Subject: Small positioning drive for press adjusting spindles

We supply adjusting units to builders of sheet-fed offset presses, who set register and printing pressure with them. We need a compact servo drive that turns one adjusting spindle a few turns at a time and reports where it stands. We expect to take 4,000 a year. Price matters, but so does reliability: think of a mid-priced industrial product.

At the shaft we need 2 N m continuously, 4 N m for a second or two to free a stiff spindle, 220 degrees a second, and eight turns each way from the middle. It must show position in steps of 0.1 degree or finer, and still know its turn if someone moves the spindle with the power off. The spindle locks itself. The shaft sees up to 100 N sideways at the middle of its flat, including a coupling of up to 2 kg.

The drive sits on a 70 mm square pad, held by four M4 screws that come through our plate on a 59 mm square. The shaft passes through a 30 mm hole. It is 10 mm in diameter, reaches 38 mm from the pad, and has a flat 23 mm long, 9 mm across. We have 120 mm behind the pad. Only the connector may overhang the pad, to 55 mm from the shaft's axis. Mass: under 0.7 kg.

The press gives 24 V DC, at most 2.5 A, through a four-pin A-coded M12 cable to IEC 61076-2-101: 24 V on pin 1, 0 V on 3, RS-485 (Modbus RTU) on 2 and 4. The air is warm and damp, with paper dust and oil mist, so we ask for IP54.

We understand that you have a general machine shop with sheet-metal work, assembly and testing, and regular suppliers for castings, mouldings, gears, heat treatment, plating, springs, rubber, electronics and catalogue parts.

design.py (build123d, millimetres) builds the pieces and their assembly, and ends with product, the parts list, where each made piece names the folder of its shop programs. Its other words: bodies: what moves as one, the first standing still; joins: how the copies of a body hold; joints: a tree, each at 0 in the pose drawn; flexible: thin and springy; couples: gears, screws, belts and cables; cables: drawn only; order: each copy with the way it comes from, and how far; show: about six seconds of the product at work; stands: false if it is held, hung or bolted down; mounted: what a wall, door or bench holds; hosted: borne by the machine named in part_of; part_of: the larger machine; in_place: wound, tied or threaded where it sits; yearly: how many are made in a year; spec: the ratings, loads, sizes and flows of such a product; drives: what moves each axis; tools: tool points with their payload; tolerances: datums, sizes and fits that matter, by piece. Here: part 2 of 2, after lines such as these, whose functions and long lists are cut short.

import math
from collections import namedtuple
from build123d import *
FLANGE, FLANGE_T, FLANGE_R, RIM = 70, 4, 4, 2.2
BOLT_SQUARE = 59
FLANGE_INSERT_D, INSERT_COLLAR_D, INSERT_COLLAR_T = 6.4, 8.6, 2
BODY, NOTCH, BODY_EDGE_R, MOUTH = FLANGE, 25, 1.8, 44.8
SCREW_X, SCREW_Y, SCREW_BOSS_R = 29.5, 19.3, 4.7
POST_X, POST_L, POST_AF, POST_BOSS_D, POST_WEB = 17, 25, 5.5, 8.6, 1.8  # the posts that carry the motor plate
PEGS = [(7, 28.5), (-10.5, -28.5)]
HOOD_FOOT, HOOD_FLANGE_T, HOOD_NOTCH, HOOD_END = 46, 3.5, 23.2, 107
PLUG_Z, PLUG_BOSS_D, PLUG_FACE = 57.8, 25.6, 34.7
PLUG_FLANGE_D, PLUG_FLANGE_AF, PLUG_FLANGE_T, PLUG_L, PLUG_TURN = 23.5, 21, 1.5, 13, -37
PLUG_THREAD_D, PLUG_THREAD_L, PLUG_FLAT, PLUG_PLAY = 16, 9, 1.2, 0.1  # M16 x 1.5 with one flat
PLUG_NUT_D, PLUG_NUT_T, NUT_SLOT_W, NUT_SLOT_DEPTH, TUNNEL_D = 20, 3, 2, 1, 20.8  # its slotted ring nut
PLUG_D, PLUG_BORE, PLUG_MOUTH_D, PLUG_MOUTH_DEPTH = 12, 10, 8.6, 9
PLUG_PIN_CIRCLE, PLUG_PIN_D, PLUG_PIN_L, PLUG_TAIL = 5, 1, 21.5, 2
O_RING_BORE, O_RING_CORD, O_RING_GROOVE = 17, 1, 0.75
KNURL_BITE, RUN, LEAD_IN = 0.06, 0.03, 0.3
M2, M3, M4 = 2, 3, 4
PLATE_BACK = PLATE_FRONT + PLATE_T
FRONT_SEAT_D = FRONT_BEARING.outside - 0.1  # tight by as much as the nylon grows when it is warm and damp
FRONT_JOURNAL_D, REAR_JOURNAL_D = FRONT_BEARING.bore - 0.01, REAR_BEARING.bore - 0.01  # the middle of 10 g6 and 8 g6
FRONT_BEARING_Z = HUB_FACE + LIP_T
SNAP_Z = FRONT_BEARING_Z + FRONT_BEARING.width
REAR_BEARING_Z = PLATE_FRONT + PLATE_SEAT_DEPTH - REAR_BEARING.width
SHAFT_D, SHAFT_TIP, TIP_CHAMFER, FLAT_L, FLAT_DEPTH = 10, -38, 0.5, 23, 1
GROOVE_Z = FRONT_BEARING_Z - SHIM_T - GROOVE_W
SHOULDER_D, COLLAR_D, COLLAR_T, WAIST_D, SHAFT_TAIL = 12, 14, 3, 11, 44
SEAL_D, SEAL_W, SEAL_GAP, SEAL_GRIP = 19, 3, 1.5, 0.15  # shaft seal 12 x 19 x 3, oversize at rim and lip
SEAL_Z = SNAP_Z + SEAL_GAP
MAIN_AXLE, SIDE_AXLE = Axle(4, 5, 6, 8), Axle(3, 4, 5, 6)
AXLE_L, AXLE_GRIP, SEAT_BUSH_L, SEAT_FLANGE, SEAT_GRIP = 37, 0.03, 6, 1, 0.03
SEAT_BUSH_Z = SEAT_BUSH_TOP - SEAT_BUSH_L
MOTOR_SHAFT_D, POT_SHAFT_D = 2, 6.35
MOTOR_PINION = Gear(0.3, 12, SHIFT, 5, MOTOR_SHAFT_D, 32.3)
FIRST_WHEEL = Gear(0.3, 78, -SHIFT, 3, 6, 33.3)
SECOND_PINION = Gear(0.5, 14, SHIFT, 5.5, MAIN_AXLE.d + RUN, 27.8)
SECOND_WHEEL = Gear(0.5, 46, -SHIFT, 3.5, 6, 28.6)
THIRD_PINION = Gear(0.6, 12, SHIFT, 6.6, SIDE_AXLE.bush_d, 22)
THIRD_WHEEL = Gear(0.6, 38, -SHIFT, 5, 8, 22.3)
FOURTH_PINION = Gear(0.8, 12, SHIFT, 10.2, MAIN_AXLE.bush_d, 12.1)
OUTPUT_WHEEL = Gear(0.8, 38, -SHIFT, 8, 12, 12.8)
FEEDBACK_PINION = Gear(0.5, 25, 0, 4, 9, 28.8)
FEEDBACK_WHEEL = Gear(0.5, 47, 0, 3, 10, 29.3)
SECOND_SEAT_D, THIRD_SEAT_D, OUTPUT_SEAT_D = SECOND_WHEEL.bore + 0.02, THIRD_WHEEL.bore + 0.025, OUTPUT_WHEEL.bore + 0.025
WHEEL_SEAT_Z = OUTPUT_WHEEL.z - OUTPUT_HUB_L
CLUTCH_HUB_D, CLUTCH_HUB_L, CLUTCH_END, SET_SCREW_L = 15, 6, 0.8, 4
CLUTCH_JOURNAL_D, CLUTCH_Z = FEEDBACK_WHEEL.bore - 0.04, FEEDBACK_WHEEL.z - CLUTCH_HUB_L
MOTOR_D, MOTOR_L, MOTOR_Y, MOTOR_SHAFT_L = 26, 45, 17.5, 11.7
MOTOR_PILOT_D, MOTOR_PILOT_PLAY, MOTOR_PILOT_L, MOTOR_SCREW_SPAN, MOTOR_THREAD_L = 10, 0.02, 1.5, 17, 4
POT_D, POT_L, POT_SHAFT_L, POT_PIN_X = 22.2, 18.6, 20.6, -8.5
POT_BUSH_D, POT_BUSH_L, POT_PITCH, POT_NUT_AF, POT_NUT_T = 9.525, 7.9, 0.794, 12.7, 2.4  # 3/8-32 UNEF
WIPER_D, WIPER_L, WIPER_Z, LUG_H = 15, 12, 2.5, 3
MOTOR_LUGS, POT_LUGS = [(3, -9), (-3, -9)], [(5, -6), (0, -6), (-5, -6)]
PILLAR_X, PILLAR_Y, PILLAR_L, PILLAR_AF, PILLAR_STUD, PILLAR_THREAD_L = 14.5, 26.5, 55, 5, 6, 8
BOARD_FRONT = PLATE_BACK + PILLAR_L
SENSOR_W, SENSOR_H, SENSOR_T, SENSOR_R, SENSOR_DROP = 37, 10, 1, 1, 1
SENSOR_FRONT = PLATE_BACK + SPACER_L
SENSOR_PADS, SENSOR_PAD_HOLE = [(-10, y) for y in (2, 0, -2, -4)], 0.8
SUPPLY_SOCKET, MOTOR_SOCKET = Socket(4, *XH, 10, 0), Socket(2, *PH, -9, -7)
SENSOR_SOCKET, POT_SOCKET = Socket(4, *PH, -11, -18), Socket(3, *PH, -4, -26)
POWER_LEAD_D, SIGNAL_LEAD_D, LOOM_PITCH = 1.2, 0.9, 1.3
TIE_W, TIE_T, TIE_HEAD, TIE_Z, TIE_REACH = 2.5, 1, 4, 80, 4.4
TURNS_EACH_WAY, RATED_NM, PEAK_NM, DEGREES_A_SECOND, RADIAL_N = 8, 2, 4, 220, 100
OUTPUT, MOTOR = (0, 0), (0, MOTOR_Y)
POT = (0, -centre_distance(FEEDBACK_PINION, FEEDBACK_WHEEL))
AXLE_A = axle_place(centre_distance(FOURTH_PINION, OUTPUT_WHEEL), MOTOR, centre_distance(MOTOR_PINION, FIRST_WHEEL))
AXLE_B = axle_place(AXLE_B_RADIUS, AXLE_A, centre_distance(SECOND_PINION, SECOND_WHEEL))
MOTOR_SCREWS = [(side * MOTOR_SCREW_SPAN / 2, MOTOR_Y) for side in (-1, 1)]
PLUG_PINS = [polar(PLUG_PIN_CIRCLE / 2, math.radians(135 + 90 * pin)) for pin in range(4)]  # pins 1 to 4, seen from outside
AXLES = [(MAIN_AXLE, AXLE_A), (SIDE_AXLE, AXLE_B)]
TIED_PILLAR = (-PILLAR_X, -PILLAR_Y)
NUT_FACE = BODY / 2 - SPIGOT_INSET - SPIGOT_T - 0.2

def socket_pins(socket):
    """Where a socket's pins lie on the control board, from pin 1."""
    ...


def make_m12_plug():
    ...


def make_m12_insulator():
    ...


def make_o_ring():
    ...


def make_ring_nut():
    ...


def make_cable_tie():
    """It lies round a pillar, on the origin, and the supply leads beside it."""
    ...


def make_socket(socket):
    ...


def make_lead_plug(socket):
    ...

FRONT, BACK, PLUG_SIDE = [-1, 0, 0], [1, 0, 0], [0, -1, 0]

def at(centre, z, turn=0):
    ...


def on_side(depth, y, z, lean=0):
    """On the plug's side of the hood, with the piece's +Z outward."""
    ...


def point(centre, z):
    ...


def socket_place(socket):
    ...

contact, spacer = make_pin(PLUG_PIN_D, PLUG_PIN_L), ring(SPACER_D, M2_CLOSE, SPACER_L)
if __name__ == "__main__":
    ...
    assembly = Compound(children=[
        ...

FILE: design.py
        socket_place(SUPPLY_SOCKET) * make_socket(SUPPLY_SOCKET),  # Supply socket-1
        socket_place(SUPPLY_SOCKET) * make_lead_plug(SUPPLY_SOCKET),  # Supply plug-1
        socket_place(MOTOR_SOCKET) * make_socket(MOTOR_SOCKET),  # Motor socket-1
        socket_place(MOTOR_SOCKET) * make_lead_plug(MOTOR_SOCKET),  # Motor plug-1
        socket_place(POT_SOCKET) * make_socket(POT_SOCKET),  # Feedback socket-1
        socket_place(POT_SOCKET) * make_lead_plug(POT_SOCKET),  # Feedback plug-1
        socket_place(SENSOR_SOCKET) * make_socket(SENSOR_SOCKET),  # Sensor socket-1
        socket_place(SENSOR_SOCKET) * make_lead_plug(SENSOR_SOCKET),  # Sensor plug-1
        on_side(PLUG_FACE, 0, PLUG_Z) * make_m12_plug(),  # M12 connector-1
        on_side(PLUG_FACE, 0, PLUG_Z) * make_m12_insulator(),  # M12 insulator-1
        *[on_side(PLUG_FACE - PLUG_THREAD_L - PLUG_TAIL, y, PLUG_Z + z) * contact for z, y in PLUG_PINS],  # M12 contact
        on_side(PLUG_FACE + O_RING_GROOVE / 2, 0, PLUG_Z) * make_o_ring(),  # O-ring-1
        on_side(NUT_FACE - PLUG_NUT_T, 0, PLUG_Z) * make_ring_nut(),  # Connector nut-1
        at(TIED_PILLAR, TIE_Z) * make_cable_tie(),  # Cable tie-1
    ])


def copies(name, count):
    return [f"{name}-{number + 1}" for number in range(count)]


def made(name, material, finish):
    return {name: {"folder": name.lower().replace(" ", "_"), "material": material, "finish": finish}}


def thread(male, diameter, pitch, start, end, x=0):
    return {"male": male, "d": diameter, "pitch": pitch, "from": [x, 0, start], "to": [x, 0, end]}


def connector_pair(name, series, ways):
    plastic = {"material": "PA6", "finish": "white plastic", "grams": 0.3}
    return {f"{name} socket": {"bought": f"JST {series} header B{ways}B, {ways} pins", **plastic},
            f"{name} plug": {"bought": f"JST {series} plug housing with {ways} crimp contacts", **plastic}}


def axle_pin(axle, grams):
    return {"bought": f"hardened and ground pin {axle.d} h6 x {AXLE_L}", "material": "bearing steel 100Cr6", "finish": "steel", "grams": grams}


def bronze_bush(kind, bore, outside, length, grams):
    return {"bought": f"oil-filled sintered bronze {kind} {bore} x {outside} x {length}", "material": "sintered bronze",
            "finish": "bronze", "grams": grams}


def standoff(length, material, finish, grams):
    return {"bought": f"hexagon standoff M3 x {length}, male-female", "material": material, "finish": finish, "grams": grams,
            "threads": [thread(True, M3, 0.5, 0, -PILLAR_STUD), thread(False, M3, 0.5, length, length - PILLAR_THREAD_L)]}


def hinge(name, centre, z, **more):
    return {"name": name, "type": "hinge", "on": "frame", "moves": name, "at": point(centre, z), "axis": BACK, **more}


def geared(follows, follower, follower_gear, drive, driver, driver_gear):
    return {"follows": follows, "drive": drive, "ratio": -driver_gear.teeth / follower_gear.teeth, "between": [follower, driver]}


def put(names, way, travel):
    return {"put": [names] if isinstance(names, str) else names, "from": way, "travel": travel}


def group(name, first, *steps):
    return {"group": name, "steps": [{"put": [first] if isinstance(first, str) else first}, *steps]}


def on_axis(diameter, z, band, **more):
    return {"at": [0, 0, z], "d": diameter, "size": band, **more}


def fine(*features):
    return {"general": "ISO 2768-fH", "features": list(features)}


def leads(socket, diameter, colours, ways):
    """One lead a pin: each follows its way of (centre, z, direction) and ends in the socket's plug."""
    cables = []
    for (x, y), colour, way in zip(socket_pins(socket), colours, ways):
        stations = [*way, ((-x, y), BOARD_FRONT - socket.mated, BACK)]
        cables.append({"d": diameter, "finish": f"{colour} plastic",
                       "through": [["frame", point(centre, z), direction] for centre, z, direction in stations]})
    return cables


def in_loom(way, across, aside):
    """The way of one of four leads that lie in a square round this way; across and aside are 1 or -1."""
    stations = []
    for (x, y), z, direction in way:
        normal = Vector(direction[0], -direction[2]).normalized() * aside * LOOM_PITCH / 2
        stations.append(((x + across * LOOM_PITCH / 2, y + normal.X), z + normal.Y, direction))
    return stations


INWARD, UPWARD, DOWNWARD = [0, 1, 0], [0, 0, 1], [0, 0, -1]
# The supply leads run in one sleeve and are tied to a pillar, which takes any pull. Between tie and connector they fold into
# an S in front of the board, long enough for the hood to lie beside the drive. The sleeve is not drawn
TIED = (TIED_PILLAR[0] + TIE_REACH, TIED_PILLAR[1])
LOOM_WAY = [((-15, -5), 66, [1, 0, -2]), ((-15, -19), 74, BACK), ((-15, -6), 86, BACK), ((-13, -18), 94, DOWNWARD),
            (TIED, TIE_Z + TIE_W + 1, FRONT), (TIED, TIE_Z - 1, FRONT), ((-10, -14), 68, UPWARD), ((-10, 0), 78, BACK)]
SUPPLY_WAYS = [[((PLUG_THREAD_L + PLUG_TAIL - PLUG_FACE, y), PLUG_Z + z, INWARD),
                *in_loom(LOOM_WAY, math.copysign(1, -z), math.copysign(1, y))] for z, y in PLUG_PINS]
MOTOR_LUG_Z = PLATE_BACK + MOTOR_L + LUG_H - 0.5
MOTOR_WAYS = [[((u, MOTOR_Y + v), MOTOR_LUG_Z, DOWNWARD), ((u + 1, 2), MOTOR_LUG_Z - 6.5, FRONT),
               (((u + 1 - x) / 2, (2 + y) / 2), MOTOR_LUG_Z - 13, [0, -x - u - 1, y - 2]), ((-x, y), MOTOR_LUG_Z - 6.5, BACK)]
              for (u, v), (x, y) in zip(MOTOR_LUGS, socket_pins(MOTOR_SOCKET))]
POT_WAYS = [[((x, POT[1] + y), PLATE_BACK + POT_L + LUG_H, BACK)] for x, y in POT_LUGS]
SENSOR_WAYS = [[((-x, y), SENSOR_FRONT + SENSOR_T, BACK), ((2 - x, y), PLUG_Z + 2, BACK)] for x, y in SENSOR_PADS]

NYLON, BRASS, BRONZE = "PA6-GF30", "brass C360", "phosphor bronze"
GEAR_STEEL, MILD_STEEL, STAINLESS = "case-hardening steel 16MnCr5", "free-cutting steel 11SMnPb30", "stainless steel 303"
BLACK = "#1b1b1e plastic"
MOTOR_UNIT = "brushed DC motor 26 x 45, 24 V 12 W, 8000 rpm, 0.014 N m, knurled shaft, with suppression capacitors"
POT_UNIT = "ten-turn wirewound potentiometer 10k, 22 mm, 3/8-32 bush"
M12_UNIT = "M12 panel connector, male, A-coded, 4 pins, 4 A, M16 x 1.5 mount with flat"
COUPLING = point(OUTPUT, SHAFT_TIP + FLAT_L / 2)
CONNECTORS = ("Supply", "Motor", "Feedback", "Sensor")

product = {
    "name": "Servo drive",
    "yearly": 4000,
    "part_of": "sheet-fed offset printing press",
    "stands": False,
    "mounted": ["Gear case-1"],
    "pieces": {
        **made("Gear case", NYLON, BLACK),
        **made("Hood", NYLON, BLACK),
        **made("Gasket", "rubber NBR", "black rubber"),
        **made("Label", "PET", "#c9d3dc plastic"),
        **made("Motor plate", "aluminium 6061-T6", "aluminium"),
        **made("Output shaft", STAINLESS, "stainless steel"),
        **made("Output wheel", GEAR_STEEL, "steel"),
        **made("Fourth pinion", GEAR_STEEL, "steel"),
        **made("Third wheel", GEAR_STEEL, "steel"),
        **made("Third pinion", GEAR_STEEL, "steel"),
        **made("Second wheel", GEAR_STEEL, "steel"),
        **made("Second pinion", BRONZE, "bronze"),
        **made("First wheel", BRASS, "brass"),
        **made("Motor pinion", MILD_STEEL, "steel"),
        **made("Feedback pinion", MILD_STEEL, "steel"),
        **made("Feedback wheel", BRASS, "brass"),
        **made("Clutch hub", MILD_STEEL, "steel"),
        **made("Front sleeve", BRASS, "brass"),
        **made("Rear sleeve", BRASS, "brass"),
        **made("Control board", "FR4", "green plastic"),
        **made("Sensor board", "FR4", "green plastic"),
        "Motor": {"bought": MOTOR_UNIT, "material": "steel", "finish": "zinc steel", "grams": 95,
                  "threads": [thread(False, M2, 0.4, 0, MOTOR_THREAD_L, x) for x, _ in MOTOR_SCREWS]},
        "Motor rotor": {"bought": MOTOR_UNIT, "material": "steel", "finish": "copper", "grams": 22},
        "Potentiometer": {"bought": POT_UNIT, "material": "brass", "finish": "blue plastic", "grams": 14,
                          "threads": [thread(True, POT_BUSH_D, POT_PITCH, 0, -POT_BUSH_L)]},
        "Potentiometer shaft": {"bought": POT_UNIT, "material": "steel", "finish": "steel", "grams": 6},
        "Potentiometer nut": {"bought": "panel nut 3/8-32", "material": "brass", "finish": "nickel", "grams": 1.4,
                              "threads": [thread(False, POT_BUSH_D, POT_PITCH, 0, POT_NUT_T)]},
        "Lock washer": {"bought": "toothed lock washer 3/8", "material": "spring steel", "finish": "nickel",
                        "grams": 0.2},  # its teeth are left off
        "M12 connector": {"bought": M12_UNIT, "material": "brass", "finish": "nickel", "grams": 16,
                          "threads": [thread(True, PLUG_THREAD_D, 1.5, 0, -PLUG_THREAD_L), thread(True, PLUG_D, 1, PLUG_FLANGE_T, PLUG_L)],
                          "hosted": True},  # its M12 thread goes into the coupling nut of the press's cable
        "M12 insulator": {"bought": M12_UNIT, "material": "PA6", "finish": "black plastic", "grams": 1},
        "M12 contact": {"bought": M12_UNIT, "material": "brass", "finish": "gold", "grams": 0.15},
        "Connector nut": {"bought": "slotted ring nut M16 x 1.5, with thread lock", "material": "brass", "finish": "nickel", "grams": 3,
                          "threads": [thread(False, PLUG_THREAD_D, 1.5, 0, PLUG_NUT_T)]},
        "O-ring": {"bought": f"ORING {O_RING_BORE}x{O_RING_CORD}", "material": "rubber NBR"},
        "Front bearing inner ring": {"bought": "BEARING 6800"},
        "Front bearing outer ring": {"bought": "BEARING 6800"},
        "Rear bearing inner ring": {"bought": "BEARING 688"},
        "Rear bearing outer ring": {"bought": "BEARING 688"},
        "Shaft seal": {"bought": "radial shaft seal 12 x 19 x 3, NBR", "material": "rubber NBR", "finish": "black rubber", "grams": 1},
        "Snap ring": {"bought": "internal circlip 19 x 1, without lugs", "material": "spring steel", "finish": "steel",
                      "grams": 0.8, "flexible": True},
        "Main axle": axle_pin(MAIN_AXLE, 3.6),
        "Axle": axle_pin(SIDE_AXLE, 2),
        "Main bush": bronze_bush("bush", MAIN_AXLE.d, MAIN_AXLE.bush_d, MAIN_AXLE.bush_l, 0.3),
        "Bush": bronze_bush("bush", SIDE_AXLE.d, SIDE_AXLE.bush_d, SIDE_AXLE.bush_l, 0.2),
        "Main seat bush": bronze_bush("flanged bush", MAIN_AXLE.d, MAIN_AXLE.seat_d, SEAT_BUSH_L, 1.5),
        "Seat bush": bronze_bush("flanged bush", SIDE_AXLE.d, SIDE_AXLE.seat_d, SEAT_BUSH_L, 0.9),
        "Wave washer": {"bought": "wave spring washer 10.5 x 15 x 0.2, free height 1.3, 40 N at 0.6", "material": "spring steel",
                        "finish": "steel", "grams": 0.15, "flexible": True},
        "Clutch shim": {"bought": "shim washer DIN 988 10 x 16 x 0.5", "material": "steel", "finish": "steel", "grams": 0.5},
        "Key": {"bought": "parallel key DIN 6885 A 4 x 4 x 8", "material": "steel C45", "finish": "steel", "grams": 0.9},
        "Shim": {"bought": "shim washer DIN 988 10 x 16 x 1.8", "material": "steel", "finish": "steel", "grams": 1.7},
        "Circlip": {"bought": "circlip DIN 471 10 x 1", "material": "spring steel", "finish": "steel", "grams": 0.4, "flexible": True},
        "Encoder magnet": {"bought": "diametric neodymium magnet 6 x 2.5", "finish": "nickel", "grams": 0.5,
                           "material": "steel"},
        "Flange insert": {"bought": "flanged press-in insert M4, knurled", "material": "brass", "finish": "nickel", "grams": 1.4,
                          "threads": [thread(False, M4, 0.7, 0, FLANGE_T + INSERT_COLLAR_T)]},
        "Case insert": {"bought": "INSERT M3x6"},
        "Pillar, thread lock": standoff(PILLAR_L, "brass", "nickel", 10),
        "Plate post, thread lock": standoff(POST_L, "steel", "zinc steel", 5),
        "Cable tie": {"bought": "cable tie 2.5 x 100", "material": "PA6", "finish": "white plastic", "grams": 0.2, "flexible": True},
        "Sensor spacer": {"bought": "spacer M2, 4 x 2.2 x 3", "material": "brass", "finish": "nickel", "grams": 0.2},
        "Case screw, thread lock": {"bought": "ISO4762 M3x10", "finish": "blackened steel"},
        "Plate screw, thread lock": {"bought": "ISO4762 M3x10"},
        "Board screw, thread lock": {"bought": "ISO4762 M3x6"},
        "Motor screw, thread lock": {"bought": "ISO4762 M2x8"},
        "Sensor screw, thread lock": {"bought": "ISO4762 M2x8"},
        "Set screw, thread lock": {"bought": "ISO4026 M3x4"},
        **connector_pair("Supply", "XH", SUPPLY_SOCKET.ways),
        **connector_pair("Motor", "PH", MOTOR_SOCKET.ways),
        **connector_pair("Feedback", "PH", POT_SOCKET.ways),
        **connector_pair("Sensor", "PH", SENSOR_SOCKET.ways),
    },
    "bodies": {
        "frame": ["Gear case-1"],
        "output": ["Output shaft-1", "Key-1", "Output wheel-1", "Feedback pinion-1", "Encoder magnet-1", "Shim-1", "Circlip-1",
                   "Front bearing inner ring-1", "Rear bearing inner ring-1"],
        "third gear": ["Fourth pinion-1", "Third wheel-1", *copies("Main bush", 2)],
        "second gear": ["Third pinion-1", "Second wheel-1", *copies("Bush", 2)],
        "first gear": ["Second pinion-1", "First wheel-1"],
        "rotor": ["Motor rotor-1", "Motor pinion-1"],
        "feedback": ["Feedback wheel-1"],
        "clutch": ["Potentiometer shaft-1", "Clutch hub-1", "Set screw, thread lock-1", "Wave washer-1", "Clutch shim-1", "Circlip-2"],
    },
    "joins": [
        *[[name, "Gear case-1", "press"] for name in copies("Flange insert", 4) + ["Main seat bush-1", "Seat bush-1"]],
        *[[name, "Motor plate-1", "press"] for name in ("Main axle-1", "Axle-1")],
        *[[name, "Gear case-1", "press"] for name in copies("Case insert", 7)],  # they are set hot, and melt in
        ["Front bearing outer ring-1", "Gear case-1", "press"],
        ["Shaft seal-1", "Gear case-1", "press"],
        ["Rear bearing outer ring-1", "Motor plate-1", "press"],  # a tight transition fit against a shoulder
        ["Output wheel-1", "Output shaft-1", "press"],
        ["Feedback pinion-1", "Output shaft-1", "press"],
        ["Encoder magnet-1", "Output shaft-1", "glue"],
        *[[bush, "Fourth pinion-1", "press"] for bush in copies("Main bush", 2)],
        *[[bush, "Third pinion-1", "press"] for bush in copies("Bush", 2)],
        ["Third wheel-1", "Fourth pinion-1", "press"],
        ["Second wheel-1", "Third pinion-1", "press"],
        ["First wheel-1", "Second pinion-1", "press"],
        ["Motor pinion-1", "Motor rotor-1", "press"],
        ["Label-1", "Hood-1", "glue"],
        ["Cable tie-1", "Pillar, thread lock-3", "tie"],
        ["M12 insulator-1", "M12 connector-1", "crimp"],
        *[[name, "M12 insulator-1", "press"] for name in copies("M12 contact", 4)],
        *[[f"{name} socket-1", "Control board-1", "solder"] for name in CONNECTORS],
        *[[f"{name} plug-1", f"{name} socket-1", "snap"] for name in CONNECTORS],  # small detents and contact friction
    ],
    "joints": [
        # The controller ends the range 1.4 turns before the potentiometer's stops. Past them the clutch slips; the two position
        # sensors then disagree, and the controller asks for a new zero over the bus.
        hinge("output", OUTPUT, 0, range=[-360 * TURNS_EACH_WAY, 360 * TURNS_EACH_WAY]),
        hinge("third gear", AXLE_A, THIRD_WHEEL.z),
        hinge("second gear", AXLE_B, SECOND_WHEEL.z),
        hinge("first gear", AXLE_A, FIRST_WHEEL.z),
        hinge("rotor", MOTOR, PLATE_BACK),
        hinge("feedback", POT, PLATE_BACK),
        hinge("clutch", POT, FEEDBACK_WHEEL.z, on="feedback", holds_by=["Wave washer-1", "Feedback wheel-1"]),
    ],
    "couples": [
        geared("third gear", "Fourth pinion-1", FOURTH_PINION, "output", "Output wheel-1", OUTPUT_WHEEL),
        geared("second gear", "Third pinion-1", THIRD_PINION, "third gear", "Third wheel-1", THIRD_WHEEL),
        geared("first gear", "Second pinion-1", SECOND_PINION, "second gear", "Second wheel-1", SECOND_WHEEL),
        geared("rotor", "Motor pinion-1", MOTOR_PINION, "first gear", "First wheel-1", FIRST_WHEEL),
        geared("feedback", "Feedback wheel-1", FEEDBACK_WHEEL, "output", "Feedback pinion-1", FEEDBACK_PINION),
    ],
    "drives": [{"joint": "output", "by": ["Motor-1", "Motor rotor-1"], "rated": RATED_NM, "peak": PEAK_NM,
                "speed": DEGREES_A_SECOND, "brake": False}],
    "tools": [{"on": "Output shaft-1", "at": COUPLING, "payload_kg": 2}],  # its work is a torque, not a carried mass
    # 24 V, 0.7 A at rated torque and 1.9 A at most: from the press, whose stop circuit cuts it, through the M12 connector and
    #   the supply leads to J1, then fuse F1 and diode D1 to the bridge U2.
    # M12 pins 1 to 4 go to J1's pins 1 to 4: 24 V, bus line A, 0 V, bus line B.
    # Bus: Modbus RTU on RS-485. The drive is a stub of 1/8 unit load; the terminators belong to the ends of the press's trunk.
    #   Its address is written into U3's EEPROM over the bus, one new drive at a time.
    # 5 V, 25 mA and 85 while it sends: fuse F2 and regulator U1, for the controller U3, the transceiver U4 and both position sensors.
    # Motor: bridge U2, J2 and the motor leads. U2 limits it to 1.85 A, or 0.04 N m at the rotor, which U3 allows for two seconds.
    # Potentiometer: an analogue input of U3, J3 and the feedback leads. A broken wiper lead reads 0 V and stops the motor.
    # Angle sensor on the sensor board: I2C of U3, J4 and the sensor leads.
    # Each lead is soldered at its far end, with a shrink sleeve on lugs and contacts; these are not drawn
    "cables": [
        *leads(SUPPLY_SOCKET, POWER_LEAD_D, ("brown", "white", "blue", "black"), SUPPLY_WAYS),
        *leads(MOTOR_SOCKET, POWER_LEAD_D, ("red", "black"), MOTOR_WAYS),
        *leads(POT_SOCKET, SIGNAL_LEAD_D, ("red", "yellow", "black"), POT_WAYS),
        *leads(SENSOR_SOCKET, SIGNAL_LEAD_D, ("black", "green", "white", "red"), SENSOR_WAYS),
    ],
    "order": [
        # The gear train is built on the plate, front up, so that each mesh is made in view and tried before the case covers it.
        {"put": ["Motor plate-1"]},
        put(["Rear bearing inner ring-1", "Rear bearing outer ring-1"], FRONT, 10),
        put(["Main axle-1", "Axle-1"], FRONT, 10),  # down to the anvil, flush with the plate's back
        group("motor", ["Motor-1", "Motor rotor-1"], put("Motor pinion-1", FRONT, 10)),
        put("@motor", BACK, 20),
        put(copies("Motor screw, thread lock", 2), FRONT, 45),
        put(["Potentiometer-1", "Potentiometer shaft-1"], BACK, 75),
        put("Lock washer-1", FRONT, 40),
        put("Potentiometer nut-1", FRONT, 40),
        group("clutch", "Clutch hub-1", *[put(name, BACK, 10) for name in ("Feedback wheel-1", "Wave washer-1", "Clutch shim-1", "Circlip-2")]),
        put("@clutch", FRONT, 40),  # the test run drives it against one stop, and counts back to mid travel
        put("Set screw, thread lock-1", DOWNWARD, 15),
        group("first gear", "Second pinion-1", put("First wheel-1", BACK, 10)),
        put("@first gear", FRONT, 40),
        put("Rear sleeve-1", FRONT, 40),
        group("second gear", "Third pinion-1", put("Second wheel-1", BACK, 10), put("Bush-1", FRONT, 10), put("Bush-2", BACK, 10)),
        put("@second gear", FRONT, 30),
        group("third gear", "Fourth pinion-1", put("Third wheel-1", BACK, 10), put("Main bush-1", FRONT, 10), put("Main bush-2", BACK, 10)),
        put("@third gear", FRONT, 30),
        put("Front sleeve-1", FRONT, 20),
        group("shaft", "Output shaft-1", put("Key-1", UPWARD, 10), put("Output wheel-1", BACK, 40), put("Feedback pinion-1", BACK, 20),
              put("Encoder magnet-1", BACK, 10)),
        put("@shaft", FRONT, 45),  # the gears are then greased
        group("case", "Gear case-1",
              put(copies("Flange insert", 4), BACK, 50),
              put(copies("Case insert", 7), BACK, 40),
              put(["Main seat bush-1", "Seat bush-1"], BACK, 45),
              put(["Front bearing outer ring-1", "Front bearing inner ring-1"], BACK, 60),
              put("Snap ring-1", BACK, 55),
              put("Shaft seal-1", BACK, 55),
              put(copies("Plate post, thread lock", 3), BACK, 40)),
        put("@case", FRONT, 90),  # the shaft leads it, the plate's outline clocks it, then the axles and last the pegs enter
        put(copies("Plate screw, thread lock", 3), BACK, 70),
        put("Shim-1", FRONT, 35),
        put("Circlip-1", FRONT, 35),
        put(copies("Sensor spacer", 2), BACK, 55),
        put("Sensor board-1", BACK, 55),
        put(copies("Sensor screw, thread lock", 2), BACK, 55),
        put(copies("Pillar, thread lock", 4), BACK, 60),
        group("controller", "Control board-1", put([f"{name} socket-1" for name in CONNECTORS], FRONT, 10)),
        put("@controller", BACK, 20),
        put(copies("Board screw, thread lock", 4), BACK, 10),
        *[{"put": [f"{name} plug-1"], "path": [[-12, 0, 0], [0, 30, 0]]} for name in ("Motor", "Sensor")],
        {"put": ["Feedback plug-1"], "path": [[-12, 0, 0], [0, 0, -20]]},
        group("hood", "Hood-1", put("O-ring-1", PLUG_SIDE, 10),
              put(["M12 connector-1", "M12 insulator-1", *copies("M12 contact", 4)], PLUG_SIDE, 20),
              {"put": ["Connector nut-1"], "path": [[0, 20, 0], [-30, 0, 0]]}, put("Gasket-1", FRONT, 10)),
        {"put": ["Supply plug-1"], "path": [[-12, 0, 0], [0, -35, 0]]},  # through the open side, with the hood lying beside it
        {"put": ["Cable tie-1"], "in_place": "tied"},
        put("@hood", BACK, 70),
        put(copies("Case screw, thread lock", 4), BACK, 80),
        put("Label-1", PLUG_SIDE, 30),
    ],
    "show": [
        {"move": {"output": 90}, "seconds": 0.8},
        {"move": {"output": -90}, "seconds": 1.2},
        {"move": {"output": 720}, "seconds": 4},
    ],
    "tolerances": {
        "Gear case": {"datums": [[SCREW_X, SCREW_Y - 3, MOUTH], [*OUTPUT, SNAP_Z - 2]],
                      "features": [on_axis(FRONT_SEAT_D, SNAP_Z - 2, "JS8"), on_axis(SEAL_D, SEAL_Z + 1, "H8"),
                                   *[{"at": [*centre, SEAT_BUSH_Z + 2], "size": "H8", "position": 0.05} for _, centre in AXLES]]},
        "Motor plate": {"general": "ISO 2768-mK", "datums": [[-PILLAR_X, 10, 0], [*OUTPUT, 2]],
                        "features": [{"at": [*OUTPUT, 2], "size": "H6"}, {"at": [*POT, 2], "size": "H9", "position": 0.05},
                                     *[{"at": [*centre, 1.5], "size": "H7", "position": 0.03} for centre in (MOTOR, AXLE_A, AXLE_B, *PEGS)]]},
        "Output shaft": fine(on_axis(OUTPUT_SEAT_D, WHEEL_SEAT_Z + 1, "h5"), on_axis(SHOULDER_D, SEAL_Z + 1, "h8", ra=0.4),
                             on_axis(FRONT_JOURNAL_D, GROOVE_Z - 2, "js6"), on_axis(FRONT_JOURNAL_D, FRONT_BEARING_Z + 2, "js6"),
                             on_axis(REAR_JOURNAL_D, REAR_BEARING_Z + 2, "js6")),
        "Output wheel": fine(on_axis(OUTPUT_WHEEL.bore, 1, "H5")),
        "Fourth pinion": fine(on_axis(THIRD_SEAT_D, FOURTH_PINION.width + 1, "h5"), on_axis(FOURTH_PINION.bore, 1, "H6")),
        "Third wheel": fine(on_axis(THIRD_WHEEL.bore, 1, "H5")),
        "Third pinion": fine(on_axis(SECOND_SEAT_D, THIRD_PINION.width + 1, "h5"), on_axis(THIRD_PINION.bore, 1, "H6")),
        "Second wheel": fine(on_axis(SECOND_WHEEL.bore, 1, "H5")),
        "Second pinion": fine(on_axis(SECOND_PINION.bore, 1, "H7")),
        "First wheel": fine(on_axis(FIRST_WHEEL.bore, 1, "H7")),
        "Motor pinion": fine(on_axis(MOTOR_PINION.bore, 1, "H7")),
        "Feedback pinion": fine(on_axis(FEEDBACK_PINION.bore, 1, "H7")),
        "Feedback wheel": fine(on_axis(FEEDBACK_WHEEL.bore, 1, "H7")),
        "Clutch hub": fine(on_axis(POT_SHAFT_D + RUN, CLUTCH_HUB_L, "H7"), on_axis(CLUTCH_JOURNAL_D, CLUTCH_HUB_L + 1, "h8")),
        "Front sleeve": fine(),
        "Rear sleeve": fine(),
    },
    "spec": {
        "size": [HOOD_END - SHAFT_TIP, FLANGE / 2 + PLUG_FACE + PLUG_L, FLANGE],
        "grams": 550,
        "volts": 24,
        "watts": 16,
        "ip": 54,
        "mates": [["M12 connector-1", "M12x1"], ["Gear case-1", f"holes {BOLT_SQUARE}"], ["Flange insert-1", "M4"]],
        "loads": [{"joint": "output", "newton_metres": RATED_NM},
                  {"on": "Output shaft-1", "newtons": RADIAL_N, "way": DOWNWARD, "at": COUPLING}],
    },
}
